Dealers in inspection and survey equipment are asked for a small ground vehicle on which customers can build their own sensor carriers. They have no base to sell that copes with rough ground, rain and narrow passages. We want to supply a four-wheel robot chassis, battery driven and radio controlled, with an open platform on top.

It works outdoors on gravel, grass, ramps and kerbs, and indoors in plant corridors. Two people lift it into a van. Dealers drill the platform to order and do repairs with hand tools, so wearing parts must be ordinary trade sizes. A stop button must work whatever the software does. The vehicle must stay parked with the power off, and it must be possible to release it for pushing.

We have a general machine, sheet-metal and welding shop with a wiring bench, and regular suppliers of castings, forgings, mouldings, gears, springs, surface treatment, circuit boards and standard parts.

| Target or limit | Value |
|---|---|
| Volume | 100 a year |
| Payload | 25 kg |
| Own mass | 50 kg at most |
| Length, width, height | 800, 700, 350 mm at most |
| Turns right round within | 1.1 m circle |
| Speed on the level, nominal battery voltage | 3.6 km/h |
| Slope with payload, driven for a minute and parked | 30° |
| Step climbed, obstacle straddled | 90 mm |
| Platform | 500 x 350 mm at least |
| Level driving on a charge | 2 h |
| Electrical system | 24 V |
| Protection | IP64 |
| Parts and labour | €3,500 |

## Design

**What the ground asks of each side**

The pieces add up to 44 kg. I size the drive for 45, so 70 kg with payload. That is 687 N, or 172 N a wheel. The wheels are 310 mm across. On a 90 mm step the edge lies 65° round from the bottom of the wheel (cos θ = 65/155). Climbing it then needs friction of tan(θ/2) = 0.64. A 250 mm wheel would need 0.75.

| Case | Working | N m a side |
|---|---|---|
| Level, drag a tenth of weight | 687 × 0.1 × 0.155 / 2 | 5.3 |
| 30° climb, with the same drag | 687 × (0.5 + 0.1 × 0.87) × 0.155 / 2 | 31 |
| Parked on 30° | 687 × 0.5 × 0.155 / 2 | 26.6 |
| 90 mm step | 2 × 0.64 × 172 × 0.155 | 34 |
| Turn on the spot, friction 0.8 | 0.8 × 687 × 204/514 × 0.155 | 34 |

**Turning in 1.1 m, and driving four wheels**

| Question | Taken | Rejected, and why |
|---|---|---|
| Steering | The two sides run at different speeds and the tyres skid | Swivelling wheels: to turn on the spot they stand at about 43° and need 128 mm either side of each pivot (85 × sin 43° + the 70 mm crown radius). Two leave 188 mm of the 700 for a body |
| Drive | One gearmotor a side, second wheel by chain | Four gearmotors: two of 205 mm in line need 410 mm, and the body is 388 inside. They also double the motors, gearboxes, brakes and drivers, which works against the cost aim |
| Platform | Between the tyres, top at 210 mm | Above the tyres: wider, but the payload rides over 100 mm higher |

Skidding scrubs the tyres, so the wheelbase (408 mm) is kept shorter than the track (514 mm). There is no suspension. At walking pace the pneumatic tyres do that work.

**Two gearmotors across one body**

The left motor lies at the front axle and the right one at the rear, so one set of parts serves both sides, turned end for end. Each is a 200 W, 24 V brushless motor with a 50:1 planetary gearbox. With 75% efficiency it gives 0.64 × 50 × 0.75 = 24 N m rated and 48 peak. Steps and turns fit under the peak. The loaded climb is 30% over the rating, so it is a short-time duty. A 0.65 N m spring brake holds 32.5 N m through the gearbox, against 26.6 for parking.

A turned bell joins the gearbox to a case that sits on the bearing housing's spigot. Gearbox and axle are thus in line by pilots, and a jaw coupling takes up the rest. Each motor lies between two aluminium plates on silicone pads, and the lower plate takes its heat to the floor.

**A chain that can be tightened from above**

If one wheel has all the grip, the chain carries 48 N m on a 30.4 mm pitch radius: 1.58 kN. An 06B chain breaks at about 9 kN. Its 106 links are 3 mm longer than the fixed centres need, so an acetal shoe lifts the lower strand by 25 mm. It can rise 23 mm more as the chain wears. Two screws, turned from above, set it.

In one direction the lower strand is the tight one. It presses on the shoe with 2 × 1,580 × sin 7.5° = 410 N when new, and about 870 N at full lift. The guard that carries the shoe is therefore 3 mm steel.

**Axles that reach into the rims**

Each 20 mm axle runs in two 6004 bearings, 38 mm between centres. The housing reaches into the hollow of the rim, which keeps the wheel's overhang short. The chain is the worse load: 1,580 × 75.6/38 = 3.1 kN on the inner bearing, whose static rating is 5 kN. At each wheel a 6 mm doubler inside the wall carries the housing. All four are bored after the tub is welded, because welding pulls the walls.

The rim is two spun dishes welded back to back on a hub. The inner web is coned, so the two form a box against the side load of a skid turn.

**Keeping water out**

The body is a folded steel tub, 576 x 392 x 90 mm, with welded ends. A cast body would need tooling that 100 a year don't repay. The deck closes it on a sponge gasket inboard of the edge screws, which enter closed-end nuts. Two inner screws have sealing washers, in seats 5.5 mm deep that keep their heads below the platform's face. Each axle has a lip seal, each housing an O-ring, and a membrane vent in the rear wall evens out the pressure.

**Pieces and processes at 100 a year**

| Pieces | Material | Process and what it asks |
|---|---|---|
| Tub, end walls, crossmembers | S235, 2 mm | laser, bend, weld, powder coat; one bend radius |
| Doublers | S235, 6 mm | laser; bored in the welded tub |
| Deck | 6061-T6 | milled from 10 mm plate; rounded pockets below, two screw seats above |
| Dishes | S355, 1.5 mm | spun; round shapes, split mandrel |
| Hubs | S355 | turned; bored and broached after welding |
| Axles | stainless 420 | turned, keyways milled, seal land hardened and ground |
| Bearing housings, drive cases, bells | 6061-T6 | turned, then milled or drilled; fits in one chucking |
| Chain guards | S355, 3 mm | laser, bend, drill, zinc |
| Shoes | acetal | milled |
| Motor posts | 11SMnPb30 | sawn hexagon bar, tapped |
| Motor plates, battery cradle and strap, tray | 5052 | laser, bent where needed |
| Spacers | S235 tube | turned |
| Gasket, pads | foam, silicone | cut from sheet |
| Control board | FR4 | etched and assembled |

Motors, gearboxes, drivers, battery, tyres, bearings, seals, sprockets, chains and couplings are bought in trade sizes. The shoe wears too and isn't a trade size, which misses the brief: a trade tensioner must replace it, or the buyer be asked to take it as a made spare.

**Power, stop button and leads**

The battery is 25.9 V and 20 Ah, 518 Wh, strapped across the middle bay. It feeds the drivers through a fuse, main switch and contactor. One contact of the stop button breaks the contactor's coil circuit. The other cuts the brakes' feed and the drivers' torque-off line. No software is in either.

All switches and sockets are in the rear wall. Leads pass the crossmembers in grommets; those from the rear wall have separate holes for power and signal. None hangs on the deck or crosses a moving joint.

**Order of assembly, and repair**

1. Weld the tub, bore the doublers, press in studs and nuts, coat.
2. Fit the rear wall's fittings, then the four axle units from outside.
3. Fit sprockets, then slide each gearmotor's bell into its case and pinch it.
4. Close the chains in the open, slide in shoes and guards, draw the shoes up.
5. Fit tray, drivers, leads and battery, then the deck, then the wheels.

A wheel comes off with one nut. Chain work starts with twelve deck screws. Spanners, hex keys, circlip pliers, tyre levers and a bearing puller do the rest.

**Check against the brief**

The model below doesn't have the hand release for the brakes that this table asks for, and can't go into production without it.

| Target | Verdict |
|---|---|
| 100 a year | Met: no piece needs a casting, moulding or press tool |
| 25 kg payload | Met for a still load: the deck's middle rib alone sees 245 × 280/4 = 17 N m, 64 MPa, and 6061-T6 yields at about 240. Shocks from kerbs, and dealers' holes in that rib, are still to be worked out |
| 50 kg | Met: the pieces add up to 44 kg without the leads, to be weighed. That is 22 kg for each of two people; the model has no handles, so where they grip it is to be settled |
| 800 x 700 x 350 | Met: 718 x 616 x 310 |
| 1.1 m circle | Met: the diagonal is under 950 mm |
| 3.6 km/h | Just met by the sum, and to be tested: the drivers are set to 3,170 rpm, and 3,170 / 50 × π × 0.31 m = 61.7 m/min. At 3,080 rpm it would be 60 m/min, which is the target with no margin for the tyres' squash. At 2 bar a tyre needs 172 / 0.2 = 860 mm² of ground, which it finds when squashed by 860 / (2π × √(155 × 70)) = 1.3 mm. That takes 1% at most and leaves 61 m/min. The speed drops as the battery empties. The motors can follow: they are rated 3,000 rpm at 24 V, so 3,000 × 25.9/24 = 3,240 on this pack, and level driving takes only 5.3 / (50 × 0.75) = 0.14 of their 0.64 N m |
| 30° slope | Torque and brake met; grip and winding temperature on the loaded climb to be tested. Parking needs friction of tan 30° = 0.58 and the climb 0.587/0.866 = 0.68. Wet grass and loose gravel give less, so the buyer must be asked on which ground slope and step are meant |
| 90 mm | Straddling met, with 110 mm clear; climbing has the torque, grip to be tested |
| 500 x 350 platform | Met: 584 x 400, of which 547 x 361 is clear between the heads of the edge screws. The two inner screws and the vent would stand up about 5 mm inside it, so the heads are sunk into the deck and the vent sits in the rear wall |
| 2 h | To be tested; 71 W at the wheels and 60% overall efficiency give about 4.4 h |
| 24 V | Met: 25.9 V nominal |
| IP64 | To be tested; every hole drilled for a payload needs its own seal |
| Stop, parking, pushing | Stop and parking met. Pushing missed with a flat battery away from a charger, because only current holds the brakes off. Both motor brakes must get a hand release, worked together by one handle in the rear wall that springs back when let go; its way to the front motor, its room beside the motors and its seal in the wall are to be worked out |
| €3,500 | Not costed; two gearmotors instead of four, folded sheet and trade parts serve it. Parts and shop hours must be priced before release |

The guard is a weak spot. I estimate 155 MPa in its bends, more at their corners, and 1 mm of give with a worn chain at peak torque, still to be tested. Its S355 yields at 355 MPa, but the load repeats: fatigue at the corners must be worked out first, and the tab and feet widened if they don't last.

design.py (build123d, millimetres) builds the pieces and their assembly, and ends with product, the parts list, where each made piece names the folder of its shop programs. Its other words: bodies: what moves as one, the first standing still; joins: how the copies of a body hold; joints: a tree, each at 0 in the pose drawn; couples: gears, screws, belts and cables; rolls: how it runs on the floor; cables: drawn only; order: each copy with the way it comes from, and how far; show: about six seconds of the product at work; along: threaded on before the wire is fixed; carries: the load of its use; yearly: how many are made in a year; spec: the ratings, loads, sizes and flows of such a product; drives: what moves each axis; tools: tool points with their payload; unit: two parts of one bought reducer or screw; tolerances: datums, sizes and fits that matter, by piece. Part 1 of 2:

FILE: design.py
"""Four-wheel skid-steer robot chassis, 718 x 616 x 310, for 25 kg of payload. The front is -x, the left side -y."""
from math import asin, atan2, cos, degrees, radians, sin, sqrt, tan

from build123d import *


# Running gear
wheel_d, wheelbase, track = 310, 408, 514
axle_z = wheel_d / 2

# Tub
tub_l, tub_w, tub_h, ground_gap = 576, 392, 90, 110
sheet_t, bend_r = 2, 2  # all folded sheet but the chain guards
floor_z, rim_z = ground_gap + sheet_t, ground_gap + tub_h
flange_w = 25
doubler_l, doubler_h, doubler_t = 100, 78, 6
cross_x, cross_w, cross_flange, cross_notch_z = 152, 286, 24, 192
cable_hole_d, low_z = 25, 129
cable_holes = {"motor": (-118, 150), "power": (-92, low_z), "signal": (40, low_z)}  # y, z in the rear crossmember
vent_d = 8
panel = {"charge": (-135, 165, 16), "switch": (-92, 155, 22), "stop": (0, 155, 22), "release": (50, 165, 16), "data": (90, 165, 16), "antenna": (135, 165, 12), "vent": (-46, 165, vent_d)}  # y, z, thread in the rear wall
panel_play, panel_seal_t, neck_flat = 0.3, 0.8, 0.7
notch_b, notch_to, nib_collar_d = 3.2, 24.1, 26  # key recess of a 22 mm hole, IEC 60947-5-1
clinch_d, stud_d, stud_l, stud_hole_d, m5_washer_t = 5.4, 5, 16, 6, 1

# Deck
deck_l, deck_w, deck_t, deck_r = 584, 400, 10, 2
deck_z = rim_z + deck_t
screw_x, screw_y, screw_mid_x, deck_hole_d = 277, 184, 86, 5
side_screws = [(x, s * screw_y) for x in (-screw_x, -screw_mid_x, screw_mid_x, screw_x) for s in (-1, 1)]
end_screws = [(-screw_x, 0), (screw_x, 0)]
cross_screws = [(139, -48), (139, 48)]
sink_d, sink_depth = 10, 5.5  # seats that keep the inner screws' heads below the platform's face
pocket_depth, pocket_r = 6.5, 10
pocket_xs, pocket_ys = [(-256, -154), (-126, -6), (6, 126), (154, 256)], [(-164, -8), (8, 164)]
groove_l, groove_w, groove_r, groove_b, groove_depth = 546, 360, 12, 8, 2
gasket_b, gasket_t = 6, 3

# Wheel, about its own axis, z outward from its middle plane
tyre_w, crown_r, tyre_wall, side_r, shoulder_r = 102, 70, 6.5, 117.5, 4
tread_pitches, tread_b, tread_depth, dimple_d = 12, 1.6, 2, 3
tread = [[(3, 48), (-21, 2), (-27.5, -48)], [(-23, -3), (-31, 22), (-37.5, 48)], [(-4, -5), (-9, -29), (-18.5, -48)]]  # three points a groove: degrees, z
dish_t, dish_bend_r, dish_bore, lip_r = 1.5, 3, 34.5, 115.5
bead_d, bead_taper, bead_b = 202.4, 5, 11  # bead seat of an 8 inch rim, ETRTO, on the tyre's side of the sheet
hump_r, step_z = 100.7, 34  # the hump keeps a tubeless bead on its seat
well = [(71, dish_t), (82, 15), (91.5, step_z - 0.5)]  # r, z of the open face
web_rise, web_rs = 6, (20, 63)  # the inner dish is coned, so that the two dishes form a box against side loads
valve_d, valve_hole_d, valve_seal_t, valve_rise, valve_l = 8, 8.5, 1.6, 15, 20

# Axle unit, z outward from the outer face of the side wall
wheel_z = (track - tub_w) / 2
shaft_d, slip, grip, collar_d = 20, 0.02, 0.012, 25
bearing_d, bearing_b, bearing_ring_d, bearing_gap = 42, 12, 27, 26  # 6004-2RS
collar_z = bearing_gap + bearing_b
hub_z, hub_end_z, hub_d, hub_ring_z = 52, 88, 32, 66.5
hub_collar_d = 39  # between the dishes
thread_d, thread_pitch, thread_z, axle_end_z = 16, 1.5, 86, 108
relief_d, relief_b = 13.7, 3
washer_t = 2.5
clip_d, clip_t, clip_groove_b = 19, 1.2, 1.3  # DIN 471 - 20
ring_d, ring_t, ring_groove_b, end_float = 44.5, 1.75, 1.85, 0.2  # DIN 472 - 42
spigot_d, spigot_play, spigot_l, lip_d, nose_l, seal_b = 50, 0.05, 15, 36, 50, 7
housing_d, housing_t, housing_chamfer = 82, 16, 6
housing_pcd, housing_thread, housing_drill, doubler_hole_d, wall_hole_d = 62, 11, 13, 6.6, 7  # four M6 from inside, within the O-ring
oring_d, oring_cord, oring_groove_b, oring_groove_depth = 72, 2, 2.7, 1.5
key_b, key_l, short_key_l, key_depth, keyway_to = 6, 25, 22, 3.5, 12.8  # DIN 6885
key_seat_b = key_b - 0.02  # P9
wheel_key_z, sprocket_key_z, coupling_key_z = 69, -31.5, -63
idler_end_z, drive_end_z = -46, -76
spacer_wall, shaft_spacer_l, shaft_spacer_play = 2, 5, 0.1

# Chain drive: ISO 606 06B-1
chain_pitch, roller_d, plate_h, chain_inner, teeth, strand_links = 9.525, 6.35, 8.2, 5.72, 20, 43
pitch_r = chain_pitch / 2 / sin(radians(180 / teeth))
tip_d, tooth_b, sprocket_hub_d, sprocket_l = 64, 5.3, 46, 28
seat_r, seat_angle, flank_r = 3.3, 134, 20
shaft_clip_z = -bearing_b - clip_t
sprocket_z = shaft_clip_z - shaft_spacer_l
chain_z, set_screw_z, set_screw_l = sprocket_z - sprocket_l + tooth_b / 2, -32, 8
chain_y = tub_w / 2 + chain_z  # clear of the tub's flange
overrun = strand_links * chain_pitch - wheelbase
idler_phase = -degrees(asin(overrun / pitch_r))
shoe_l, shoe_b, shoe_h, shoe_r, shoe_links = 130, 36, 18, 250, 7
rail_b, rail_h, tongue_b, tongue_play, shoe_gap = 5, 1.5, 20, 0.4, 2  # the rollers run on the rail, and the plates hang free
shoe_screw_z, shoe_hole_d, nut_slot_b, nut_slot_h = 12, 5.5, 8.1, 6.5
ride_r, slope_links = shoe_r + roller_d / 2, (strand_links - shoe_links) // 2
ride_step = 2 * asin(chain_pitch / 2 / ride_r)
ride_end = shoe_links * ride_step / 2
shoe_lift = sqrt((slope_links * chain_pitch) ** 2 - ((wheelbase - overrun) / 2 - ride_r * sin(ride_end)) ** 2) + ride_r * (1 - cos(ride_end))
shoe_z = axle_z - pitch_r + shoe_lift - roller_d / 2
shoe_up = 23  # the shoe's whole travel takes up more than a pitch, so a worn chain can be shortened by a cranked link
guard_l, guard_t, guard_top_z, guard_tab_l, guard_foot_l, guard_foot = 230, 3, 194.5, 80, 40, 20
guard_end_z, guard_r, guard_slot_r = 162, 8, 4  # the guard carries the shoe's load, so the roots of its tab, feet and slot are round
guard_y = chain_y - shoe_b / 2 - shoe_gap  # the face toward the chain
guard_studs = [(s * (guard_l - guard_foot_l) / 2, shoe_screw_z - chain_y) for s in (-1, 1)]

# Motor and gearbox, piloted on the bearing housing by a case and a bell
ratio, motor_nm, motor_peak_nm, efficiency = 50, 0.64, 1.28, 0.75  # the efficiency covers gearbox, chain and seals
frame, gearbox_l, motor_l, motor_body_l, motor_flat = 60, 80, 125, 62, 38
pilot_d, gearbox_pcd, gearbox_hole_d, motor_pcd, motor_flange_t = 40, 52, 5.5, 70, 8
output_d, output_l, output_collar_l, output_key_z = 14, 35, 10, 23
coupling_d, coupling_hub_l, coupling_gap, spider_t = 54, 25.4, 13, 12  # size L095
coupling_z = sprocket_z - sprocket_l - shaft_spacer_l
gearbox_z = coupling_z - 2 * coupling_hub_l - coupling_gap - output_collar_l
jaw_l, jaw_angle, spider_core_d = 12.2, 36, 28
output_key_b, output_key_top, output_keyway_to, key_top = 5, 9, 9.3, shaft_d / 2 - key_depth + key_b
case_d, case_h, case_bore, case_t, case_z, case_end_z = 100, 82, 74, 8, -sheet_t - doubler_t, -89
window_x, window_zs, window_r = -8, (-73, -22), 10  # the chain leaves here, and keys reach the set screws
slit_b, pinch_x, pinch_y, pinch_seat_d, pinch_hole_d, pinch_thread = 2, 43, 15, 10, 5.5, 17
pinch_z = (case_end_z + window_zs[0]) / 2
bell_d, bell_bore, bell_t, bell_spigot_l, access_d = 80, 62, 4, 13, 8.5
access_z = gearbox_z + output_collar_l + coupling_hub_l / 2
plate_l, plate_w, plate_t, post_x = 100, 60, 8, 42  # the motor's heat goes through a pad and a plate into the floor
plate_y = gearbox_l + motor_flange_t + motor_body_l / 2 - gearbox_z - tub_w / 2
motor_pad_t, motor_gap = 6, axle_z - frame / 2 - floor_z - plate_t
post_af, post_l, post_thread, post_drill = 10, frame + 2 * motor_gap, 12, 15

# Battery and electrics
battery_x, battery_l, battery_w, battery_h = -65, 190, 118, 70
battery_pad_l, battery_pad_t, battery_pad_fitted = 170, 3, 2
battery_z = floor_z + sheet_t + battery_pad_fitted
cradle_l, cradle_h, battery_strap_b = 238, 18, 64
battery_studs = [(x, y) for x in (-20, 20) for y in (-109, 109)]
battery_leads = {"charge": (-19, 162), "minus": (-41, 177), "plus": (-20, 177)}
driver_x, driver_y, driver_l, driver_w, driver_h, driver_stud_x, driver_pad_t = 62, 101, 84, 54, 26, 50, 1.2
driver_ear_l, ear_t = 116, 3
driver_posts = {"plus": (-23, 18), "minus": (-35, 18), "can": (-32, -8)}
tray_x, tray_l, tray_w, tray_lip = 72, 146, 144, 10
tray_studs = [(9, -60), (93, -60), (9, 60)]
tray_z = floor_z + sheet_t
tray_units = {"charge fuse": (11, -24, 20), "fuse": (32, -32, 27), "block": (64, -32, 29), "control fuse": (93, -24, 20), "contactor": (120, -32, 24)}  # x, y, half the distance of the screws
regulator, receiver_at = (-256, -32, 44), (272, 100)
tie_w, tie_h, tie_t = 22, 10, 1.5
board_at, board_l, board_w, board_t, board_hole_d, standoff_d, standoff_l = (66, 34), 120, 64, 1.6, 3.2, 4.2, 8
board_mid = 12  # the middle of the board, from its origin
board_holes = [(x, y) for x in (-43.5, -10, 43.5) for y in (-27.5, 27.5)]
board_plugs = {"supply": (4, -26), "coil": (26, -26), "stop": (42, -12), "data": (42, 6), "receiver": (26, 26), "left": (5, 26), "right": (-25, -26),
               "release": (53, -17), "feeds": (56, -26), "left brake": (-26, 26), "right brake": (54, 26)}
board_z = floor_z + standoff_l

UP = (Align.CENTER, Align.CENTER, Align.MIN)
DOWN = (Align.CENTER, Align.CENTER, Align.MAX)


def folded(plane, points, t=sheet_t, r=bend_r):
    """Section of a sheet with square bends, by the corners of its middle line."""
    points = [Vector(p) for p in points]
    ways = [(b - a).normalized() for a, b in zip(points, points[1:])]
    lefts = [Vector(-way.Y, way.X) * (t / 2) for way in ways]
    with BuildSketch(plane) as section:
        with BuildLine():
            for side in (-1, 1):
                here = points[0] + lefts[0] * side
                for k, corner in enumerate(points[1:-1]):
                    turn, reach = ways[k].cross(ways[k + 1]).Z, r + t / 2
                    start, end = corner - ways[k] * reach + lefts[k] * side, corner + ways[k + 1] * reach + lefts[k + 1] * side
                    Line(here, start)
                    here = RadiusArc(start, end, side * t / 2 - turn * reach) @ 1
                Line(here, points[-1] + lefts[-1] * side)
            for k in (0, -1):
                Line(points[k] - lefts[k], points[k] + lefts[k])
        make_face()
    return section.sketch


def turned(points):
    """Half section of a round piece, by r and z."""
    with BuildSketch(Plane.XZ) as section:
        with BuildLine():
            Polyline(*points, close=True)
        make_face()
    return section.sketch


def keyway(bore=shaft_d, b=key_b, to=keyway_to):
    """A bore with its keyway toward +x."""
    with BuildSketch() as section:
        Circle(bore / 2)
        Rectangle(to, b, align=(Align.MIN, Align.CENTER))
    return section.sketch


def ring(outside, bore, length):
    with BuildPart() as part:
        Cylinder(outside / 2, length, align=UP)
        Hole(bore / 2)
    return part.part


def four(pcd):
    """Four places on a circle, at 45 degrees."""
    return [(pcd / 2 * cos(radians(a)), pcd / 2 * sin(radians(a))) for a in (45, 135, 225, 315)]


def both(points):
    """Places on the floor, and the same turned end for end."""
    return [*points, *[(-x, -y) for x, y in points]]


plate_studs = [(-wheelbase / 2 + s * post_x, plate_y) for s in (-1, 1)]
driver_studs = [(driver_x + s * driver_stud_x, y) for y in (-driver_y, driver_y) for s in (-1, 1)]
cradle_studs = [(battery_x + x, y) for x, y in battery_studs]
regulator_studs = [(regulator[0], regulator[1] + s * regulator[2]) for s in (-1, 1)]
floor_studs = [*both(plate_studs), *both(guard_studs), *driver_studs, *tray_studs, *regulator_studs, *cradle_studs]
deck_nuts = side_screws + end_screws + both(cross_screws)  # the deck goes on either way round
unit_studs = [(x, y + s * half) for x, y, half in tray_units.values() for s in (-1, 1)]


# ---------------------------------------------------------------- body

def make_tub():
    y, low, high, lip = (tub_w - sheet_t) / 2, ground_gap + sheet_t / 2, rim_z - sheet_t / 2, tub_w / 2 - flange_w
    with BuildPart() as part:
        extrude(folded(Plane.YZ, [(-lip, high), (-y, high), (-y, low), (y, low), (y, high), (lip, high)]), tub_l / 2 - sheet_t, both=True)
        # The flanges stop at the bends of the end walls; the corner welds fill the reliefs
        with Locations([(s * (tub_l / 2 - sheet_t), 0, rim_z) for s in (-1, 1)]):
            Box(2 * bend_r, tub_w, sheet_t + bend_r, align=DOWN, mode=Mode.SUBTRACT)
        with BuildSketch(Plane.XZ):
            with Locations([(s * wheelbase / 2, axle_z) for s in (-1, 1)]):
                Circle(spigot_d / 2 + 0.5)
                with Locations(four(housing_pcd)):
                    Circle(wall_hole_d / 2)
        extrude(amount=tub_w, both=True, mode=Mode.SUBTRACT)
        with Locations([(x, y, floor_z) for x, y in floor_studs]):
            Hole(stud_d / 2, sheet_t)
        with Locations([(x, y, rim_z) for x, y in side_screws]):
            Hole(clinch_d / 2, sheet_t)
    return part.part


def neck(d, play=0):
    """Section of a panel fitting, or with play its hole: a nib or a flat toward +x keeps it from turning."""
    with BuildSketch() as section:
        Circle((d + play) / 2)
        if d == 22:
            Rectangle(notch_to - (d + panel_play) / 2 - (panel_play - play), notch_b - (panel_play - play), align=(Align.MIN, Align.CENTER))
        elif d != vent_d:  # the vent's neck is round
            with Locations(((d + play) / 2 - neck_flat, 0)):
                Rectangle(d, d, align=(Align.MIN, Align.CENTER), mode=Mode.SUBTRACT)
    return section.sketch


def end_wall(holes):
    """An end wall as it stands at the rear."""
    x, high = (tub_l - sheet_t) / 2, rim_z - sheet_t / 2
    with BuildPart() as part:
        extrude(folded(Plane.XZ, [(x, ground_gap), (x, high), (tub_l / 2 - flange_w, high)]), tub_w / 2, both=True)
        fillet(part.edges().filter_by(Axis.X).group_by(Axis.Z)[0], sheet_t + bend_r)
        with Locations([(tub_l / 2 - sheet_t - bend_r, s * tub_w / 2, rim_z) for s in (-1, 1)]):
            Box(flange_w, 2 * flange_w, sheet_t, align=(Align.MAX, Align.CENTER, Align.MAX), mode=Mode.SUBTRACT)
        with Locations((screw_x, 0, rim_z)):
            Hole(clinch_d / 2, sheet_t)
        for y, z, d in holes:
            extrude(Pos(tub_l / 2, y, z) * Rot(0, 90, 0) * neck(d, panel_play), -sheet_t, mode=Mode.SUBTRACT)
    return part.part


def make_front_wall():
    return end_wall([])


def make_rear_wall():
    return end_wall(panel.values())


def make_crossmember():
    x, high = cross_x - sheet_t / 2, rim_z - sheet_t / 2
    with BuildPart() as part:
        extrude(folded(Plane.XZ, [(x, floor_z), (x, high), (cross_x - cross_flange, high)]), tub_w / 2 - flange_w, both=True)
        with BuildSketch(Plane.YZ.offset(x)):
            with Locations([(s * (cross_w / 2 + 20), cross_notch_z) for s in (-1, 1)]):  # ways for the chains
                RectangleRounded(40, tub_h, 3, align=(Align.CENTER, Align.MAX))
            with Locations(list(cable_holes.values())):
                Circle(cable_hole_d / 2)
        extrude(amount=sheet_t, both=True, mode=Mode.SUBTRACT)
        with Locations([(x, y, rim_z) for x, y in cross_screws]):
            Hole(clinch_d / 2, sheet_t)
    return part.part


def make_doubler():
    with BuildPart() as part:
        with BuildSketch():
            RectangleRounded(doubler_l, doubler_h, 6)
            Circle(spigot_d / 2, mode=Mode.SUBTRACT)
            with Locations(four(housing_pcd)):
                Circle(doubler_hole_d / 2, mode=Mode.SUBTRACT)
        extrude(amount=doubler_t)
    return part.part


def gasket_line(inset, width):
    """A band that follows the deck's groove."""
    with BuildSketch() as band:
        for step, mode in ((inset, Mode.ADD), (inset + width, Mode.SUBTRACT)):
            RectangleRounded(groove_l - 2 * step, groove_w - 2 * step, groove_r - step, mode=mode)
    return band.sketch


def make_deck():
    with BuildPart() as part:
        with BuildSketch():
            RectangleRounded(deck_l, deck_w, deck_r)
        extrude(amount=deck_t)
        with BuildSketch():  # pockets leave ribs over the crossmembers and down the middle
            for x0, x1 in pocket_xs:
                for y0, y1 in pocket_ys:
                    with Locations(((x0 + x1) / 2, (y0 + y1) / 2)):
                        RectangleRounded(x1 - x0, y1 - y0, pocket_r)
        extrude(amount=pocket_depth, mode=Mode.SUBTRACT)
        extrude(gasket_line(0, groove_b), groove_depth, mode=Mode.SUBTRACT)
        with Locations(side_screws + end_screws + cross_screws):
            Hole(deck_hole_d / 2)
        with Locations([(x, y, deck_t) for x, y in cross_screws]):
            Hole(sink_d / 2, sink_depth)
    return part.part


def make_deck_gasket():
    with BuildPart() as part:  # drawn free; the deck squeezes it by a third
        extrude(gasket_line((groove_b - gasket_b) / 2, gasket_b), gasket_t)
    return part.part


# ---------------------------------------------------------------- wheel

flange_z = tyre_w / 2 - dish_t


def bead_r(z, under=0):
    """Radius of the bead seat at z, or of the sheet's other face."""
    return bead_d / 2 - under - (flange_z - z) * tan(radians(bead_taper))


def dish_face(rise):
    """The open face: web, well, hump, bead seat and lip."""
    web = [(web_rs[0], dish_t + rise), (web_rs[1], dish_t)] if rise else []
    seat = [(bead_r(z, dish_t), z) for z in (tyre_w / 2 - bead_b, tyre_w / 2)]
    points = [Vector(p) for p in ((dish_bore / 2, dish_t + rise), *web, *well, (hump_r, step_z), *seat, (lip_r, tyre_w / 2))]
    convex = [(b - a).cross(c - b).Z < 0 for a, b, c in zip(points, points[1:], points[2:])]
    with BuildLine() as face:
        FilletPolyline(*points, radius=[dish_bend_r + dish_t * outer for outer in convex])
    return face.wire()


def dish_section(rise):
    face = dish_face(rise)
    with BuildSketch(Plane.XZ) as section:
        with BuildLine():
            offset(face, dish_t, side=Side.RIGHT)
        make_face()
    return section.sketch


def make_outer_dish():
    with BuildPart() as part:
        revolve(dish_section(0), Axis.Z)
    return part.part


cone_angle = degrees(atan2(well[2][1] - well[1][1], well[2][0] - well[1][0]))
valve_place = Pos((well[1][0] + well[2][0]) / 2, 0, (well[1][1] + well[2][1]) / 2) * Rot(0, -cone_angle, 0)


def make_inner_dish():
    with BuildPart() as part:
        revolve(dish_section(web_rise), Axis.Z)
        with Locations(valve_place):
            Hole(valve_hole_d / 2, 2 * dish_t)
    return part.part


def hub_outline():
    r, collar, pilot, back = hub_d / 2, hub_collar_d / 2, (dish_bore - 0.2) / 2, wheel_z - web_rise
    return [(pilot - 0.5, hub_z), (pilot, hub_z + 0.5), (pilot, back), (collar, back), (collar, wheel_z), (pilot, wheel_z),
            (pilot, hub_ring_z - 1), (r, hub_ring_z), (r, hub_end_z - 0.5), (r - 0.5, hub_end_z)]


def make_hub():
    r = shaft_d / 2
    with BuildPart() as part:
        revolve(turned([*hub_outline(), (r + 0.5, hub_end_z), (r, hub_end_z - 0.5), (r, hub_z + 0.5), (r + 0.5, hub_z)]), Axis.Z)
        extrude(keyway(), hub_end_z, mode=Mode.SUBTRACT)
    return part.part


def crown(z, under=0):
    """Radius of the tread at z, or of a layer under it."""
    return wheel_d / 2 - crown_r + sqrt((crown_r - under) ** 2 - z ** 2)


def make_tyre():
    half, toe, heel = tyre_w / 2, tyre_w / 2 - bead_b + 0.5, flange_z - dish_bend_r
    with BuildPart() as floor:  # what the grooves leave standing
        with BuildSketch(Plane.XZ):
            with BuildLine():
                arc = ThreePointArc(*[(crown(z, tread_depth), z) for z in (-half - 3, 0, half + 3)])
                Polyline(arc @ 1, (0, half + 3), (0, -half - 3), arc @ 0)
            make_face()
        revolve(axis=Axis.Z)
    grooves = []
    for k, points in enumerate(tread):
        middle = points[1][0]
        line = [(crown(z) * sin(radians(a - middle)), z) for a, z in points]
        with BuildPart() as groove:
            with BuildSketch(Plane.YZ.offset(side_r - 5)):
                SlotArc(Edge.make_three_point_arc(*line), tread_b)
                if k:  # the short grooves start in a dimple
                    with Locations(line[0]):
                        Circle(dimple_d / 2)
            extrude(amount=50)
            add(floor.part, rotation=(0, 0, 180), mode=Mode.SUBTRACT)
        grooves.append(Rot(0, 0, middle) * groove.part)
    with BuildPart() as part:
        with BuildSketch(Plane.XZ) as section:
            with BuildLine():
                ThreePointArc(*[(crown(z), z) for z in (-half, 0, half)])
                ThreePointArc(*[(crown(z, tyre_wall), z) for z in (-toe, 0, toe)])
                for s in (-1, 1):  # side wall, the groove round the rim's lip, and the bead on its seat
                    Polyline([(r, s * z) for r, z in [(crown(half), half), (side_r, half), (side_r, half - 4), (lip_r, half - 4), (lip_r, flange_z), (bead_d / 2 + dish_bend_r, flange_z),
                                                      (bead_r(heel), heel), (bead_r(toe), toe), (crown(toe, tyre_wall), toe)]])
            make_face()
            fillet([v for v in section.vertices() if abs(v.X - crown(half)) < 0.01], shoulder_r)
        revolve(axis=Axis.Z)
        for groove in grooves:
            with PolarLocations(0, tread_pitches):
                add(groove, mode=Mode.SUBTRACT)
    return part.part


def make_valve():
    """z from the open face of the dish. With the valve at the top, its stem points over the deck."""
    with BuildPart() as part:
        revolve(turned([(0, -9), (valve_d / 2, -9), (valve_d / 2, valve_seal_t), (7, valve_seal_t), (7, 4), (5, 6), (5, valve_rise + 5), (0, valve_rise + 5)]), Axis.Z)
        with Locations(Pos(0, 0, valve_rise) * Rot(0, 90, 0)):
            Cylinder(3.8, valve_l, align=UP)
            with Locations((0, 0, valve_l)):  # cap
                Cylinder(4.5, 9, align=DOWN)
    return part.part


def make_wheel_nut():
    with BuildPart() as part:  # DIN 985 M16 x 1.5
        with BuildSketch():
            RegularPolygon(12, 6, major_radius=False)
        extrude(amount=16)
        revolve(turned([(8, 0), (12, 0), (14, 1.2), (14, 8.8), (11.8, 10.5), (11.8, 14.8), (10.8, 16), (8, 16)]), Axis.Z, mode=Mode.INTERSECT)
    return part.part


# ---------------------------------------------------------------- axle unit

def axle_outline(end):
    """From the inner end to the thread's tip."""
    r, seat, collar, tip = (shaft_d + grip) / 2, (shaft_d - slip) / 2, collar_d / 2, thread_d / 2
    groove = -bearing_b - clip_groove_b
    return [(seat - 1, end), (seat, end + 1), (seat, groove), (clip_d / 2, groove), (clip_d / 2, -bearing_b), (r, -bearing_b), (r, collar_z),
            (collar, collar_z), (collar, hub_z - 1.5), (collar - 0.5, hub_z), (seat, hub_z), (seat, thread_z - 1), (seat - 1, thread_z),
            (relief_d / 2, thread_z), (relief_d / 2, thread_z + relief_b), (tip, thread_z + relief_b), (tip, axle_end_z - 1), (tip - 1, axle_end_z)]


axle_keys = [(wheel_key_z, key_l), (sprocket_key_z, short_key_l), (coupling_key_z, short_key_l)]
centre_d, centre_depth = 5, 2.5


def axle(end, keys):
    with BuildPart() as part:
        revolve(turned([(0, end + centre_depth), (centre_d / 2, end), *axle_outline(end), (centre_d / 2, axle_end_z), (0, axle_end_z - centre_depth)]), Axis.Z)
        with BuildSketch(Plane.YZ.offset(shaft_d / 2 - key_depth)):
            for z, length in keys:
                with Locations((0, z)):
                    SlotOverall(length, key_seat_b, rotation=90)
        extrude(amount=key_b, mode=Mode.SUBTRACT)
    return part.part


def make_drive_axle():
    return axle(drive_end_z, axle_keys)


def make_idler_axle():
    return axle(idler_end_z, axle_keys[:2])


ring_z = collar_z + end_float
spigot_r, oring_r = (spigot_d - spigot_play) / 2, (oring_d + oring_cord) / 2


def housing_outline():
    """The outside from the spigot on, and the bore from its mouth."""
    bore, flange, nose = bearing_d / 2, housing_d / 2, spigot_d / 2
    return ([(spigot_r - 1, -spigot_l), (spigot_r, 1 - spigot_l), (spigot_r, 0), (flange, 0), (flange, housing_t - housing_chamfer), (flange - housing_chamfer, housing_t),
             (nose, housing_t), (nose, nose_l - 1), (nose - 1, nose_l)], [(bore + 0.5, nose_l), (bore, nose_l - 1), (bore, -bearing_b), (lip_d / 2, -bearing_b)])


def make_bearing_housing():
    outside, bore = housing_outline()
    with BuildPart() as part:
        revolve(turned([*outside, *bore, (lip_d / 2, -spigot_l)]), Axis.Z)
        with Locations((0, 0, ring_z)):
            Cylinder(ring_d / 2, ring_groove_b, align=UP, mode=Mode.SUBTRACT)
        with BuildSketch():
            Circle(oring_r + oring_groove_b / 2)
            Circle(oring_r - oring_groove_b / 2, mode=Mode.SUBTRACT)
        extrude(amount=oring_groove_depth, mode=Mode.SUBTRACT)
        with Locations([Pos(x, y) * Rot(180, 0, 0) for x, y in four(housing_pcd)]):  # M6, blind
            Hole(3, housing_thread)
            Hole(2.5, housing_drill)
    return part.part


def make_bearing_spacer():
    return ring(collar_d, collar_d - 2 * spacer_wall, bearing_gap)


def make_shaft_spacer():
    return ring(collar_d, shaft_d + shaft_spacer_play, shaft_spacer_l)


def circlip(groove, t, back, lug, gap):
    """It tapers from its back to two lugs; back and lug are negative for a bore."""
    r, mean = groove / 2, groove / 2 + 0.75 * back
    with BuildPart() as part:
        with BuildSketch():
            for (radius, x), mode in zip(sorted([(r, 0), (mean, back / 4)], reverse=True), (Mode.ADD, Mode.SUBTRACT)):
                with Locations((x, 0)):
                    Circle(radius, mode=mode)
            with PolarLocations(r + lug / 2, 2, 180 - gap, 4 * gap):
                Circle(abs(lug) / 2 - 0.05)
                Circle(abs(lug) / 4, mode=Mode.SUBTRACT)
            Rectangle(groove, 2 * r * sin(radians(gap)) - abs(lug) / 2, align=(Align.MAX, Align.CENTER), mode=Mode.SUBTRACT)
        extrude(amount=t)
    return part.part


def make_lip_seal():
    inner, outer = collar_d / 2, bearing_d / 2
    with BuildPart() as part:  # the lip is drawn into its land
        revolve(turned([(outer, 0), (outer, seal_b), (inner + 0.5, seal_b), (inner + 0.5, 3), (inner - 0.2, 1.8), (inner + 1, 0.5), (inner + 2.5, 0.5),
                        (inner + 2.5, seal_b - 2), (outer - 2, seal_b - 2), (outer - 2, 0)]), Axis.Z)
    return part.part


def key(length):
    with BuildPart() as part:
        with BuildSketch(Plane.YZ.offset(shaft_d / 2 - key_depth)):
            SlotOverall(length, key_b, rotation=90)
        extrude(amount=key_b)
    return part.part


# ---------------------------------------------------------------- chain drive

def tooth_gap():
    """One gap about +x: tip, flank, roller seat, flank, tip; three points an arc."""
    centre, out = Vector(pitch_r, 0), Vector(-1, 0).rotate(Axis.Z, -seat_angle / 2)
    hinge = centre + out * (seat_r + flank_r)
    reach = hinge.length
    swing = degrees(asin((reach ** 2 + flank_r ** 2 - (tip_d / 2) ** 2) / (2 * reach * flank_r)))
    start, tip = centre + out * seat_r, hinge + (-hinge.normalized() * flank_r).rotate(Axis.Z, 90 - swing)
    flank = [start, hinge + ((start + tip) / 2 - hinge).normalized() * flank_r, tip]
    return [*[(p.X, -p.Y) for p in flank[::-1]], (pitch_r - seat_r, 0), *[(p.X, p.Y) for p in flank]]


def make_sprocket():
    r, hub, tip, back, front, gap = shaft_d / 2, sprocket_hub_d / 2, tip_d / 2, chain_z - tooth_b / 2, chain_z + tooth_b / 2, tooth_gap()
    with BuildSketch(Plane.XY.offset(chain_z)) as cutter:
        with BuildLine():
            for k in (0, 2, 4):
                ThreePointArc(*gap[k:k + 3])
            Polyline(gap[-1], (tip_d / 2 + 2, gap[-1][1]), (tip_d / 2 + 2, gap[0][1]), gap[0])
        make_face()
    with BuildPart() as part:
        revolve(turned([(tip - 3, back), (tip, back + 1), (tip, front - 1), (tip - 3, front), (hub, front), (hub, sprocket_z - 1), (hub - 1, sprocket_z),
                        (r + 0.5, sprocket_z), (r, sprocket_z - 0.5), (r, back + 0.5), (r + 0.5, back)]), Axis.Z)
        extrude([Rot(0, 0, 360 * k / teeth) * cutter.sketch.face() for k in range(teeth)], tooth_b, both=True, mode=Mode.SUBTRACT)
        extrude(keyway(), back, mode=Mode.SUBTRACT)
        with Locations(Pos(sprocket_hub_d / 2, 0, set_screw_z) * Rot(0, 90, 0)):
            Hole(3, sprocket_hub_d / 2)  # M6 over the key
    return part.part


def chain_pins():
    """Round the driving sprocket, up over the shoe, round the idler and back along the top."""
    step = 360 / teeth
    driving = [Vector(-wheelbase / 2, 0) + Vector(0, pitch_r).rotate(Axis.Z, k * step) for k in range(teeth // 2 + 1)]
    idler = [Vector(wheelbase / 2, 0) + Vector(0, -pitch_r).rotate(Axis.Z, idler_phase + k * step) for k in range(teeth // 2 + 1)]
    top = [Vector(-overrun / 2, shoe_lift - pitch_r - ride_r) + Vector(0, ride_r).rotate(Axis.Z, degrees(ride_end - k * ride_step)) for k in range(shoe_links + 1)]
    between = lambda a, b, links: [a + (b - a) * (k / links) for k in range(1, links)]
    return [*driving, *between(driving[-1], top[0], slope_links), *top, *between(top[-1], idler[0], slope_links), *idler, *between(idler[-1], driving[0], strand_links)]


def make_chain():
    pins = chain_pins()  # rollers and plates are one solid
    links = [Location((a + b) / 2, degrees(atan2((b - a).Y, (b - a).X))) for a, b in zip(pins, pins[1:] + pins[:1])]
    with BuildPart() as part:
        with Locations(pins):
            Cylinder(roller_d / 2, chain_inner + 4)
        for first, z in ((0, chain_inner / 2), (1, chain_inner / 2 + 1.4)):  # inner plates, outer plates
            with BuildSketch(Plane.XY.offset(z), Plane.XY.offset(-z - 1.2)):
                with Locations(links[first::2]):
                    SlotCenterToCenter(chain_pitch, plate_h)
            extrude(amount=1.2)
    return part.part


shoe_screws = [(-overrun / 2, s * shoe_screw_z - chain_y) for s in (-1, 1)]


def bent_guard():
    """It stands on two feet; the shoe hangs from its tab and slides in its slot."""
    y, low, high, clear = guard_t / 2 - guard_y, floor_z + guard_t / 2, guard_top_z - guard_t / 2, 5 * guard_t
    with BuildPart() as part:
        extrude(folded(Plane.YZ, [(-chain_y - shoe_b / 2, high), (y, high), (y, low), (-guard_y - guard_foot, low)], guard_t, guard_t), guard_l / 2, both=True)
        with BuildSketch(Plane.XZ) as scrap:  # shoulders beside the tab, the arch between the feet, the slot
            Polygon((guard_tab_l / 2, rim_z), (guard_tab_l / 2, guard_top_z - clear), (guard_l / 2, guard_end_z), (guard_l / 2, rim_z), align=None)
            fillet(scrap.vertices().group_by(Axis.X)[0].sort_by(Axis.Y)[0], guard_r)
            mirror(about=Plane.YZ)
            with Locations((0, floor_z)):
                RectangleRounded(guard_l - 2 * guard_foot_l, 2 * clear, guard_r)
            with Locations((-overrun / 2, shoe_z + shoe_up - rail_h + guard_slot_r)):
                RectangleRounded(tongue_b + tongue_play, tub_h, guard_slot_r, align=(Align.CENTER, Align.MAX))
        extrude(amount=tub_w / 2, mode=Mode.SUBTRACT)
    return part.part


def make_chain_guard():
    with BuildPart() as part:
        add(bent_guard())
        with Locations([(x, y, floor_z + guard_t) for x, y in guard_studs]):
            Hole(stud_hole_d / 2, guard_t)
        with Locations([(x, y, guard_top_z) for x, y in shoe_screws]):
            Hole(shoe_hole_d / 2, guard_t)
    return part.part


tongue_z = -shoe_b / 2 - shoe_gap - guard_t


def shoe_side(under):
    """The shoe's side view, with its crown so far under the top of the rail."""
    edge = sqrt((shoe_r - under) ** 2 - (shoe_l / 2) ** 2) - shoe_r
    with BuildSketch() as side:
        with BuildLine():
            arc = ThreePointArc((-shoe_l / 2, edge), (0, -under), (shoe_l / 2, edge))
            Polyline(arc @ 1, (shoe_l / 2, -shoe_h), (-shoe_l / 2, -shoe_h), arc @ 0)
        make_face()
    return side.sketch


def make_tensioner_shoe():
    """z outward from the middle of the chain."""
    body, rail = shoe_side(rail_h), shoe_side(0)
    with BuildPart() as part:
        extrude(Pos(0, 0, tongue_z) * body, shoe_b / 2 - tongue_z, dir=(0, 0, 1))
        extrude(rail, rail_b / 2, both=True)
        with Locations([(s * (tongue_b + shoe_l) / 2, 0, -shoe_b / 2) for s in (-1, 1)]):
            Box(shoe_l, 3 * shoe_h, shoe_b, align=DOWN, mode=Mode.SUBTRACT)
        with Locations((0, -shoe_h)):  # the slot keeps both lock nuts from turning
            Box(nut_slot_b, 2 * nut_slot_h, 2 * shoe_b, mode=Mode.SUBTRACT)
        with Locations([Pos(0, 0, s * shoe_screw_z) * Rot(-90, 0, 0) for s in (-1, 1)]):
            Hole(shoe_hole_d / 2)
    return part.part


# ---------------------------------------------------------------- motor and gearbox, z outward from each one's face

clamp_place = Pos(11, 4, 11 - gearbox_l) * Rot(-90, 0, 0)


def make_gearbox_case():
    with BuildPart() as part:
        Cylinder(frame / 2, gearbox_l - 22, align=DOWN)
        Cylinder((pilot_d - slip) / 2, 3, align=UP)
        with BuildSketch(Plane.XY.offset(-gearbox_l)):
            RectangleRounded(frame + 0.2, frame + 0.2, 5)
        extrude(amount=22)
        revolve(turned([(0, 3), (8.6, 3), (8.6, -20), (22.1, -20), (22.1, -32), (6.1, -32), (6.1, -48), (18, -48), (18, 3.5 - gearbox_l),
                        (25.05, 3.5 - gearbox_l), (25.05, -gearbox_l), (0, -gearbox_l)]), Axis.Z, mode=Mode.SUBTRACT)
        with Locations(four(gearbox_pcd)):
            Hole(2.5, 10)
        with Locations([(x, y, -gearbox_l) for x, y in four(motor_pcd)]):
            Hole(2.5, 12)
        with Locations(clamp_place * Pos(0, 0, 20)):  # way in for the clamping screw
            Hole(4, 18)
    return part.part


def make_gearbox_output():
    with BuildPart() as part:
        revolve(turned([(0, output_l), (output_d / 2 - 0.5, output_l), (output_d / 2, output_l - 0.5), (output_d / 2, output_collar_l), (8.5, output_collar_l), (8.5, -20.1), (22, -20.1), (22, -31.9), (0, -31.9)]), Axis.Z)
        with BuildSketch(Plane.YZ):  # its 5 x 5 key
            with Locations((0, output_key_z)):
                SlotOverall(short_key_l, output_key_b, rotation=90)
        extrude(amount=output_key_top)
    return part.part


def make_gearbox_input():
    with BuildPart() as part:
        revolve(turned([(0, -32), (6, -32), (6, -48.1), (15, -48.1), (15, 4 - gearbox_l), (output_d / 2, 4 - gearbox_l), (output_d / 2, 30.5 - gearbox_l), (0, 30.5 - gearbox_l)]), Axis.Z)
        with Locations((0, 0, 4 - gearbox_l)):
            Box(15, 1, 22, align=(Align.MIN, Align.CENTER, Align.MIN), mode=Mode.SUBTRACT)
        with Locations(clamp_place):
            Cylinder(3.7, 12, align=UP, mode=Mode.SUBTRACT)
            Hole(2.2, 4)
            Hole(2, 16)
    return part.part


outlet_x, outlet_z = frame / 2 + 3, cable_holes["motor"][0] + gearbox_l - gearbox_z - tub_w / 2
outlets = {"motor": (0, -3.5, 8), "encoder": (-2, 4, 5), "brake": (2.5, 4, 3.5)}  # toward the gearbox, up, and the cable's diameter


def make_motor_stator():
    with BuildPart() as part:
        with BuildSketch():
            RectangleRounded(frame, frame, 5)
        extrude(amount=-motor_flange_t)
        with BuildSketch(Plane.XY.offset(-motor_flange_t)):
            Rectangle(frame, frame)
            with Locations([(s * frame / 2, t * frame / 2) for s in (-1, 1) for t in (-1, 1)]):
                RectangleRounded(frame - motor_flat, frame - motor_flat, 5.5, mode=Mode.SUBTRACT)
        extrude(amount=-motor_body_l)
        revolve(turned([(0, -70), (29, -70), (29, -101), (28, -101), (28, 3 - motor_l), (25, -motor_l), (0, -motor_l)]), Axis.Z)  # brake, encoder cap
        Cylinder(25, 3, align=UP)
        with Locations((outlet_x, cable_holes["motor"][1] - axle_z, outlet_z)):
            Box(20, 20, 16, align=(Align.MAX, Align.CENTER, Align.CENTER))
        revolve(turned([(0, 3), (7.6, 3), (7.6, -14), (16.6, -14), (16.6, -64), (6.1, -64), (6.1, -116), (0, -116)]), Axis.Z, mode=Mode.SUBTRACT)
        with Locations(four(motor_pcd)):
            Hole(2.75, motor_flange_t)
    return part.part


def make_motor_rotor():
    with BuildPart() as part:
        revolve(turned([(0, 30), (output_d / 2, 30), (output_d / 2, 3.5), (7.5, 3.5), (7.5, -14.1), (16, -14.1), (16, -63.9), (6, -63.9), (6, -115), (0, -115)]), Axis.Z)
    return part.part


def sectors(count, first, angle):
    """Jaws or legs, out to the coupling's rim."""
    half = coupling_d * tan(radians(angle / 2))
    with BuildSketch() as star:
        with PolarLocations(0, count, first):
            Polygon((1, -half / coupling_d), (coupling_d, -half), (coupling_d, half), (1, half / coupling_d), align=None)
        Circle(coupling_d / 2, mode=Mode.INTERSECT)
    return star.sketch


def coupling_hub(bore):
    jaws = sectors(3, 30, jaw_angle)
    with BuildPart() as part:
        with BuildSketch(Plane.XY.offset(coupling_hub_l)):
            add(jaws)
            Circle(spider_core_d / 2 + 0.5, mode=Mode.SUBTRACT)
        extrude(amount=jaw_l)
        Cylinder(coupling_d / 2, coupling_hub_l, align=UP)
        extrude(bore, coupling_hub_l, mode=Mode.SUBTRACT)
        with Locations(Pos(coupling_d / 2, 0, coupling_hub_l / 2) * Rot(0, 90, 0)):
            Hole(3, coupling_d / 2)  # M6 over the key
    return part.part


def make_coupling_spider():
    legs = sectors(6, 0, 60 - jaw_angle)
    with BuildPart() as part:
        with BuildSketch():
            add(legs)
            Circle(spider_core_d / 2)
        extrude(amount=spider_t)
    return part.part


def case_bores():
    """From the mouth of the collar to the seat of the housing's spigot."""
    bore, pilot, floor = case_bore / 2, spigot_d / 2, case_z - case_t
    return [(bore + 0.7, case_end_z), (bore, case_end_z + 0.7), (bore, floor), (pilot, floor), (pilot, case_z - 0.5), (pilot + 0.5, case_z)]


def make_drive_case():
    """In the axle unit's coordinates; +x points to the idler, +y up."""
    with BuildPart() as part:
        revolve(turned([*case_bores(), (case_d / 2, case_z), (case_d / 2, case_end_z)]), Axis.Z)
        Box(2 * case_d, case_h, -2 * case_end_z, mode=Mode.INTERSECT)
        with BuildSketch(Plane.XZ):
            with Locations((window_x, window_zs[0])):
                RectangleRounded(case_d, window_zs[1] - window_zs[0], window_r, align=(Align.MIN, Align.MIN))
        extrude(amount=case_h, both=True, mode=Mode.SUBTRACT)
        with Locations([(x, y, case_z) for x, y in four(housing_pcd)]):
            Hole(doubler_hole_d / 2, case_t)
        with Locations((pinch_x, 0, pinch_z)):  # the slit collar grips the bell
            Box(case_d - case_bore, slit_b, case_d / 4, mode=Mode.SUBTRACT)
        with Locations(Pos(pinch_x, pinch_y, pinch_z) * Rot(-90, 0, 0)):
            Cylinder(pinch_seat_d / 2, case_h / 2, align=UP, mode=Mode.SUBTRACT)
            Hole(pinch_hole_d / 2, pinch_y)
            Hole(2.5, pinch_y + pinch_thread)  # M5
            Hole(2.1)
    return part.part


def bell_outline():
    """The spigot from its end on, and the bore from its mouth."""
    spigot, bore, mouth, floor = (case_bore - spigot_play) / 2, bell_bore / 2, case_end_z + bell_spigot_l, gearbox_z + bell_t
    return ([(spigot - 1, mouth), (spigot, mouth - 1), (spigot, case_end_z), (bell_d / 2, case_end_z)],
            [(bore + 0.5, mouth), (bore, mouth - 0.5), (bore, floor), (pilot_d / 2, floor), (pilot_d / 2, gearbox_z + 0.5), (pilot_d / 2 + 0.5, gearbox_z)])


def make_gearbox_bell():
    outside, bore = bell_outline()
    with BuildPart() as part:
        revolve(turned([*outside, (bell_d / 2, gearbox_z), *bore[::-1]]), Axis.Z)
        with Locations([(x, y, gearbox_z + bell_t) for x, y in four(gearbox_pcd)]):
            Hole(gearbox_hole_d / 2, bell_t)
        with Locations(Pos(0, bell_d / 2, access_z) * Rot(-90, 0, 0)):  # way in for the coupling's set screw
            Hole(access_d / 2, bell_d / 4)
    return part.part


def make_motor_post():
    with BuildPart() as part:
        with BuildSketch():
            RegularPolygon(post_af / 2, 6, major_radius=False)
        extrude(amount=post_l)
        with Locations((0, 0, post_l), Rot(180, 0, 0)):  # M5 in both ends
            Hole(stud_d / 2, post_thread)
            Hole(2.1, post_drill)
    return part.part


def pad(length, width, t, holes=()):
    with BuildPart() as part:
        with BuildSketch():
            RectangleRounded(length, width, 3)
            for at in holes:
                with Locations(at):
                    Circle(stud_hole_d / 2, mode=Mode.SUBTRACT)
        extrude(amount=t)
    return part.part


def make_motor_plate():
    return pad(plate_l, plate_w, plate_t, [(s * post_x, 0) for s in (-1, 1)])


def make_motor_pad():
    return pad(motor_flat, plate_w, motor_pad_t)


# ---------------------------------------------------------------- battery and electrics

def make_battery_cradle():
    x, z = (battery_w + sheet_t) / 2 + 1, sheet_t / 2
    with BuildPart() as part:
        extrude(folded(Plane.XZ, [(-x, cradle_h), (-x, z), (x, z), (x, cradle_h)]), cradle_l / 2, both=True)
        fillet(part.edges().filter_by(Axis.X).group_by(Axis.Z)[-1], 5)
        with Locations(battery_studs):
            Hole(stud_hole_d / 2)
    return part.part


def make_battery_strap():
    x, low, high = (battery_l + sheet_t) / 2 + 1, sheet_t / 2, battery_h + 2 * battery_pad_fitted + sheet_t / 2
    with BuildPart() as part:
        extrude(folded(Plane.XZ, [(-cradle_l / 2, low), (-x, low), (-x, high), (x, high), (x, low), (cradle_l / 2, low)]), battery_strap_b / 2, both=True)
        ends = part.edges().filter_by(Axis.Z).group_by(Axis.X)
        fillet(ends[0] + ends[-1], 3)
        with Locations([(y, x) for x, y in battery_studs]):
            Hole(stud_hole_d / 2)
    return part.part


def make_battery_pad():
    return pad(battery_strap_b, battery_pad_l, battery_pad_t)


def make_battery():
    with BuildPart() as part:
        Box(battery_w, battery_l, battery_h, align=UP)
        fillet(part.edges(), 4)
        with BuildSketch(Plane.YZ.offset(battery_w / 2)):  # keyed sockets
            with Locations([(y, z - battery_z) for y, z in battery_leads.values()]):
                RectangleRounded(14, 11, 2)
        extrude(amount=6)
    return part.part


def make_motor_driver():
    with BuildPart() as part:
        Box(driver_ear_l, driver_w, ear_t, align=UP)
        Box(driver_l, driver_w, driver_h, align=UP)
        with Locations([(x, -10, driver_h) for x in range(-18, 20, 6)]):  # fins
            Box(2, 32, 6, align=UP)
        with Locations([(x, y, driver_h) for x, y in driver_posts.values()]):
            Box(10, 12, 8, align=UP)
        with Locations((driver_l / 2 - 8, cable_holes["motor"][0] + driver_y, driver_h)):  # keyed sockets of motor and encoder
            Box(14, 17, 20, align=UP)
        with Locations([(s * driver_stud_x, 0) for s in (-1, 1)]):
            Hole(stud_hole_d / 2)
    return part.part


def make_thermal_pad():
    return pad(driver_l, driver_w, driver_pad_t)


def make_electronics_tray():
    y, z = (tray_w - sheet_t) / 2, floor_z + sheet_t / 2
    with BuildPart() as part:
        extrude(folded(Plane.YZ.offset(tray_x), [(-y, floor_z + tray_lip), (-y, z), (y, z), (y, floor_z + tray_lip)]), tray_l / 2, both=True)
        for places, d in ((tray_studs, stud_hole_d), (unit_studs, 4), ([(board_at[0] + x, board_at[1] + y) for x, y in board_holes], standoff_d)):
            with Locations([(x, y, z) for x, y in places]):
                Hole(d / 2, sheet_t)
    return part.part


def make_control_board():
    with BuildPart() as part:
        with BuildSketch():
            with Locations((board_mid, 0)):
                Rectangle(board_l, board_w)
            with Locations(board_holes):
                Circle(board_hole_d / 2, mode=Mode.SUBTRACT)
        extrude(amount=board_t)
    return part.part


blade_posts, blade_size = [(0, -7), (0, 7)], (16, 28, 16)
posts = {"fuse": [(0, -12), (0, 12)], "block": [(x, y) for x in (-7, 7) for y in range(-18, 19, 9)], "contactor": [(0, -8), (0, 8)],
         "charge fuse": blade_posts, "control fuse": blade_posts, "regulator": [(0, 30), (-10, 30)]}
unit_sizes = {"fuse": (20, 42, 16), "block": (28, 46, 14), "contactor": (30, 34, 32), "charge fuse": blade_size, "control fuse": blade_size, "regulator": (32, 74, 24)}
units = {**{name: (x, y, tray_z, half, 4.5) for name, (x, y, half) in tray_units.items()}, "regulator": (*regulator[:2], floor_z, regulator[2], 5.5)}  # x, y, z, half, holes
post_d, post_h = 7.5, 7


def eared_unit(name):
    """A bought block on two ears, with its terminals on top under insulating boots."""
    (length, width, height), (half, hole_d) = unit_sizes[name], units[name][3:]
    with BuildPart() as part:
        with BuildSketch():
            SlotCenterToCenter(2 * half, 11, rotation=90)
        extrude(amount=ear_t)
        with BuildSketch():
            RectangleRounded(length, width, 3)
        extrude(amount=height)
        with Locations([(x, y, height) for x, y in posts[name]]):
            Cylinder(post_d / 2, post_h, align=UP)
        if name == "block":  # minus has square plugs and plus round ones, with a wall between
            with Locations([(x, y, height) for x, y in posts[name] if x < 0]):
                Box(post_d + 0.5, post_d + 0.5, post_h, align=UP)
            Box(2, width, height + post_h + 3, align=UP)
        if name == "contactor":  # socket of the coil
            with Locations((length / 2 + 4, 0, 6)):
                Box(9, 12, 12, align=UP)
        with Locations([(0, s * half) for s in (-1, 1)]):
            Hole(hole_d / 2)
    return part.part


def make_cable_tie():
    """An adhesive mount with its tie; the leads run along x."""
    with BuildPart() as part:
        with BuildSketch(Plane.YZ):
            with Locations((0, tie_t + tie_h / 2)):
                RectangleRounded(tie_w + 2 * tie_t, tie_h + 2 * tie_t, 2 + tie_t)
                RectangleRounded(tie_w, tie_h, 2, mode=Mode.SUBTRACT)
        extrude(amount=2, both=True)
        Box(12, tie_w + 2 * tie_t, tie_t, align=UP)
    return part.part


def make_receiver():
    with BuildPart() as part:
        with BuildSketch():
            RectangleRounded(22, 42, 2)
        extrude(amount=14)
    return part.part


def fitting(points):
    with BuildPart() as part:
        revolve(turned(points), Axis.Z)
    return part.part


# Fittings of the rear wall: z outward from the face that bears on the seal
nib_l, nib_collar_r = panel_seal_t + sheet_t - 0.3, nib_collar_d / 2


def make_stop_button():
    with BuildPart() as part:
        revolve(turned([(0, -30), (9, -30), (9, -14), (11, -14), (11, -panel_seal_t), (nib_collar_r, -panel_seal_t), (nib_collar_r, 0),
                        (19, 0), (19, 3), (12, 10), (9, 10), (9, 16), (20, 16), (20, 22), (14, 26), (0, 27)]), Axis.Z)
        extrude(neck(22), -nib_l)
    return part.part


def make_main_switch():
    with BuildPart() as part:
        revolve(turned([(0, -20), (19, -20), (19, 0), (nib_collar_r, 0), (nib_collar_r, panel_seal_t), (11, panel_seal_t), (11, 12), (5, 12), (5, 15), (0, 15)]), Axis.Z)
        extrude(neck(22), nib_l)
        with Locations((0, 0, 15)):  # key
            Box(5, 19, 16, align=UP)
        with Locations([(3, s * 8, -20) for s in (-1, 1)]):  # posts with their lugs and boots
            Box(16, 9, 8, align=DOWN)
    return part.part


def flatted(d, head, tail=0):
    """A fitting by the outline of its head, on a threaded neck with a flat."""
    with BuildPart() as part:
        revolve(turned([(0, 0), *head, (0, head[-1][1])]), Axis.Z)
        extrude(neck(d), -12)
        if tail:
            Cylinder(6.5, tail, align=DOWN)
    return part.part


def make_socket():
    return flatted(16, [(15, 0), (15, 2.5), (9, 2.5), (9, 5), (10, 5), (10, 14)], 18)


def make_release_switch():
    with BuildPart() as part:
        add(flatted(16, [(15, 0), (15, 2.5), (9.5, 2.5), (9.5, 9)], 26))
        with Locations((0, 0, 9)):  # keyhole
            Box(7, 1.5, 6, align=DOWN, mode=Mode.SUBTRACT)
    return part.part


def make_antenna():
    return flatted(12, [(23, 0), (23, 9), (20, 13.5), (14, 15)])


def make_vent():
    return fitting([(0, -7), (vent_d / 2, -7), (vent_d / 2, 0), (5.5, 0), (5.5, 3), (4.5, 4.5), (0, 4.5)])

def make_grommet():
    r, t = cable_hole_d / 2, sheet_t / 2
    return fitting([(r - 2.5, -t - 2), (r + 2, -t - 2), (r + 2.5, -t), (r, -t), (r, t), (r + 2.5, t), (r + 2, t + 2), (r - 2.5, t + 2)])


def make_deck_nut():
    r = clinch_d / 2 + 0.04  # over the knurl that bites into the sheet
    return fitting([(2, 1.4), (r, 1.4), (r, 0), (3.2, 0), (3.2, -9.6), (0, -9.6), (0, -7), (2, -7)])


def panel_nut(thread, across, height):
    with BuildPart() as part:
        with BuildSketch():
            RegularPolygon(across / 2, 6, major_radius=False)
            Circle(thread / 2, mode=Mode.SUBTRACT)
        extrude(amount=height)
    return part.part


# ---------------------------------------------------------------- places

sides = [Rot(0, 0, 0), Rot(0, 0, 180)]  # left, right
stations = [side * Pos(x, -tub_w / 2, axle_z) * Rot(90, 0, 0) for side in sides for x in (-wheelbase / 2, wheelbase / 2)]  # front left, rear left, rear right, front right
shafts = [station * Rot(0, 0, 90 + idler_phase * (k % 2)) for k, station in enumerate(stations)]
wheels = [station * Pos(0, 0, wheel_z) for station in stations]
inner_dishes = [wheel * Rot(0, 0, 180 * (k % 2)) * Rot(180, 0, 0) for k, wheel in enumerate(wheels)]
gearboxes = [station * Pos(0, 0, gearbox_z) for station in stations[::2]]
axle_hubs = [shaft * Pos(0, 0, coupling_z) * Rot(180, 0, 0) for shaft in shafts[::2]]
gearbox_hubs = [shaft * Pos(0, 0, coupling_z - 2 * coupling_hub_l - coupling_gap) for shaft in shafts[::2]]
motors = [gearbox * Pos(0, 0, -gearbox_l) for gearbox in gearboxes]
plates = [side * Pos(-wheelbase / 2, plate_y, floor_z) for side in sides]
shoes = [side * Pos(-overrun / 2, -chain_y, shoe_z) * Rot(90, 0, 0) for side in sides]
driver_z = floor_z + m5_washer_t  # washers under the ears set the pad's squeeze
drivers = [Pos(driver_x, driver_y, driver_z) * sides[1], Pos(driver_x, -driver_y, driver_z)]  # each lies on the side where its motor ends
outside = {name: Pos(tub_l / 2, y, z) * Rot(0, 90, 0) for name, (y, z, d) in panel.items()}
inside = {name: place * Pos(0, 0, -sheet_t) * Rot(180, 0, 0) for name, place in outside.items()}
sealed = Pos(0, 0, panel_seal_t)
grommets = [(sides[0], hole) for hole in cable_holes.values()] + [(sides[1], cable_holes[name]) for name in ("motor", "power")]
floor_nuts = [(x, y, floor_z + held) for studs, held in ((both(guard_studs), guard_t), (driver_studs, driver_z - floor_z + ear_t), (tray_studs, sheet_t),
                                                         (regulator_studs, ear_t), (cradle_studs, 2 * sheet_t)) for x, y in studs]
motor_posts = [Pos(x, y, floor_z + plate_t) for x, y in both(plate_studs)]
power_y, signal_y, tie_xs = cable_holes["power"][0], cable_holes["signal"][0], (wheelbase / 2 - 16, wheelbase / 2 + 16)
floor_ties = [Pos(x, y, floor_z) for y in (power_y, signal_y) for x in tie_xs] + [Pos(-x, -power_y, floor_z) for x in tie_xs]
guard_ties = [Pos(x, guard_y - guard_t, cable_holes["motor"][1] - 2) * Rot(90, 0, 0) for x in (-107, -23)]


def cap_screw(d, length, head, height, key_af):
    """ISO 4762"""
    with BuildPart() as part:
        revolve(turned([(0, -length), (d / 2 - d / 10, -length), (d / 2, d / 10 - length), (d / 2, 0), (head / 2, 0), (head / 2, 0.9 * height), (0.45 * head, height), (0, height)]), Axis.Z)
        with BuildSketch(Plane.XY.offset(height)):
            RegularPolygon(key_af / 2, 6, major_radius=False)
        extrude(amount=-0.55 * height, mode=Mode.SUBTRACT)
    return part.part


def lock_nut(d, across, hexagon, height):
    """ISO 10511"""
    with BuildPart() as part:
        with BuildSketch():
            RegularPolygon(across / 2, 6, major_radius=False)
        extrude(amount=hexagon)
        Cylinder(0.46 * across, height, align=UP)
        Hole(d / 2)
    return part.part


def hex_screw(d, length, across, height):
    """ISO 4017"""
    with BuildPart() as part:
        with BuildSketch():
            RegularPolygon(across / 2, 6, major_radius=False)
        extrude(amount=height)
        revolve(turned([(0, -length), (d / 2 - d / 10, -length), (d / 2, d / 10 - length), (d / 2, 0), (0, 0)]), Axis.Z)
    return part.part


def make_set_screw():
    with BuildPart() as part:
        revolve(turned([(0, 0), (3, 0), (3, 0.6 - set_screw_l), (2.4, -set_screw_l), (0, -set_screw_l)]), Axis.Z)
        with BuildSketch():
            RegularPolygon(1.5, 6, major_radius=False)
        extrude(amount=-3.1, mode=Mode.SUBTRACT)
    return part.part


def stud(d, length):
    return fitting([(0, 0), (d / 2, 0), (d / 2, length - 0.5), (d / 2 - 0.5, length), (0, length)])


def make_oring():
    with BuildPart() as part:
        Torus(oring_r, oring_cord / 2)
    return part.part


if __name__ == "__main__":
    tyre, outer_dish, inner_dish, hub, valve, wheel_nut = make_tyre(), make_outer_dish(), make_inner_dish(), make_hub(), make_valve(), make_wheel_nut()
    wheel_washer, valve_seal, valve_nut = ring(28, 17, washer_t), ring(14, valve_d, 2), panel_nut(valve_d, 12, 5)
    crossmember, doubler, deck_nut, floor_stud = make_crossmember(), make_doubler(), make_deck_nut(), stud(stud_d, stud_l)
    drive_axle, idler_axle, housing, spacer = make_drive_axle(), make_idler_axle(), make_bearing_housing(), make_bearing_spacer()
    inner_ring, outer_ring = ring(bearing_ring_d, shaft_d, bearing_b), ring(bearing_d, bearing_ring_d + 0.6, bearing_b)
    shaft_clip, bore_clip, lip_seal, oring = circlip(clip_d, clip_t, 2.6, 4, 15), circlip(ring_d, ring_t, -4.1, -5.9, 18), make_lip_seal(), make_oring()
    long_key, short_key, sprocket, set_screw, chain = key(key_l), key(short_key_l), make_sprocket(), make_set_screw(), make_chain()
    guard, shoe, shaft_spacer, cable_tie = make_chain_guard(), make_tensioner_shoe(), make_shaft_spacer(), make_cable_tie()
    axle_hub, gearbox_hub, spider = coupling_hub(keyway()), coupling_hub(keyway(output_d, output_key_b, output_keyway_to)), make_coupling_spider()
    gearbox_case, gearbox_output, gearbox_input, stator, rotor = make_gearbox_case(), make_gearbox_output(), make_gearbox_input(), make_motor_stator(), make_motor_rotor()
    case, bell, motor_plate, motor_post, motor_pad, battery_pad = make_drive_case(), make_gearbox_bell(), make_motor_plate(), make_motor_post(), make_motor_pad(), make_battery_pad()
    driver, thermal_pad, grommet, socket = make_motor_driver(), make_thermal_pad(), make_grommet(), make_socket()
    m3x6, m4x16, m5x12, m5x16, m6x16 = cap_screw(3, 6, 5.5, 3, 2.5), cap_screw(4, 16, 7, 4, 3), cap_screw(5, 12, 8.5, 5, 4), cap_screw(5, 16, 8.5, 5, 4), cap_screw(6, 16, 10, 6, 5)
    m5x30, m6x25, m5x80 = cap_screw(5, 30, 8.5, 5, 4), cap_screw(6, 25, 10, 6, 5), hex_screw(5, 80, 8, 3.5)
    m4_nut, m5_nut, m5_washer, bonded_washer = lock_nut(4, 7, 3.2, 5), lock_nut(5, 8, 4.7, 6.2), ring(10, 5.3, m5_washer_t), ring(9, 4.1, 1)
    tray_stud, standoff, m4x12 = stud(4, 12), ring(standoff_d, 3, standoff_l), cap_screw(4, 12, 7, 4, 3)
    nut_22, nut_16, seal_22, seal_16 = panel_nut(22, 27, 5), panel_nut(16, 19, 4), ring(38, nib_collar_d, 1), ring(30, 16, 1)
    assembly = Compound(children=[
        Location() * make_tub(),  # Tub-1
        sides[1] * make_front_wall(),  # Front wall-1
        Location() * make_rear_wall(),  # Rear wall-1
        *[side * crossmember for side in sides],  # Crossmember
        *[at * Pos(0, 0, -sheet_t - doubler_t) * doubler for at in stations],  # Doubler
        *[Pos(x, y, ground_gap) * floor_stud for x, y in floor_studs],  # Floor stud
        *[Pos(place) * m5_nut for place in floor_nuts],  # Floor nut
        *[Pos(x, y, rim_z - sheet_t) * deck_nut for x, y in deck_nuts],  # Deck nut
        Pos(0, 0, rim_z) * make_deck(),  # Deck-1
        Pos(0, 0, rim_z + groove_depth - gasket_t) * make_deck_gasket(),  # Deck gasket-1
        *[Pos(x, y, deck_z) * m4x16 for x, y in side_screws + end_screws],  # Deck screw
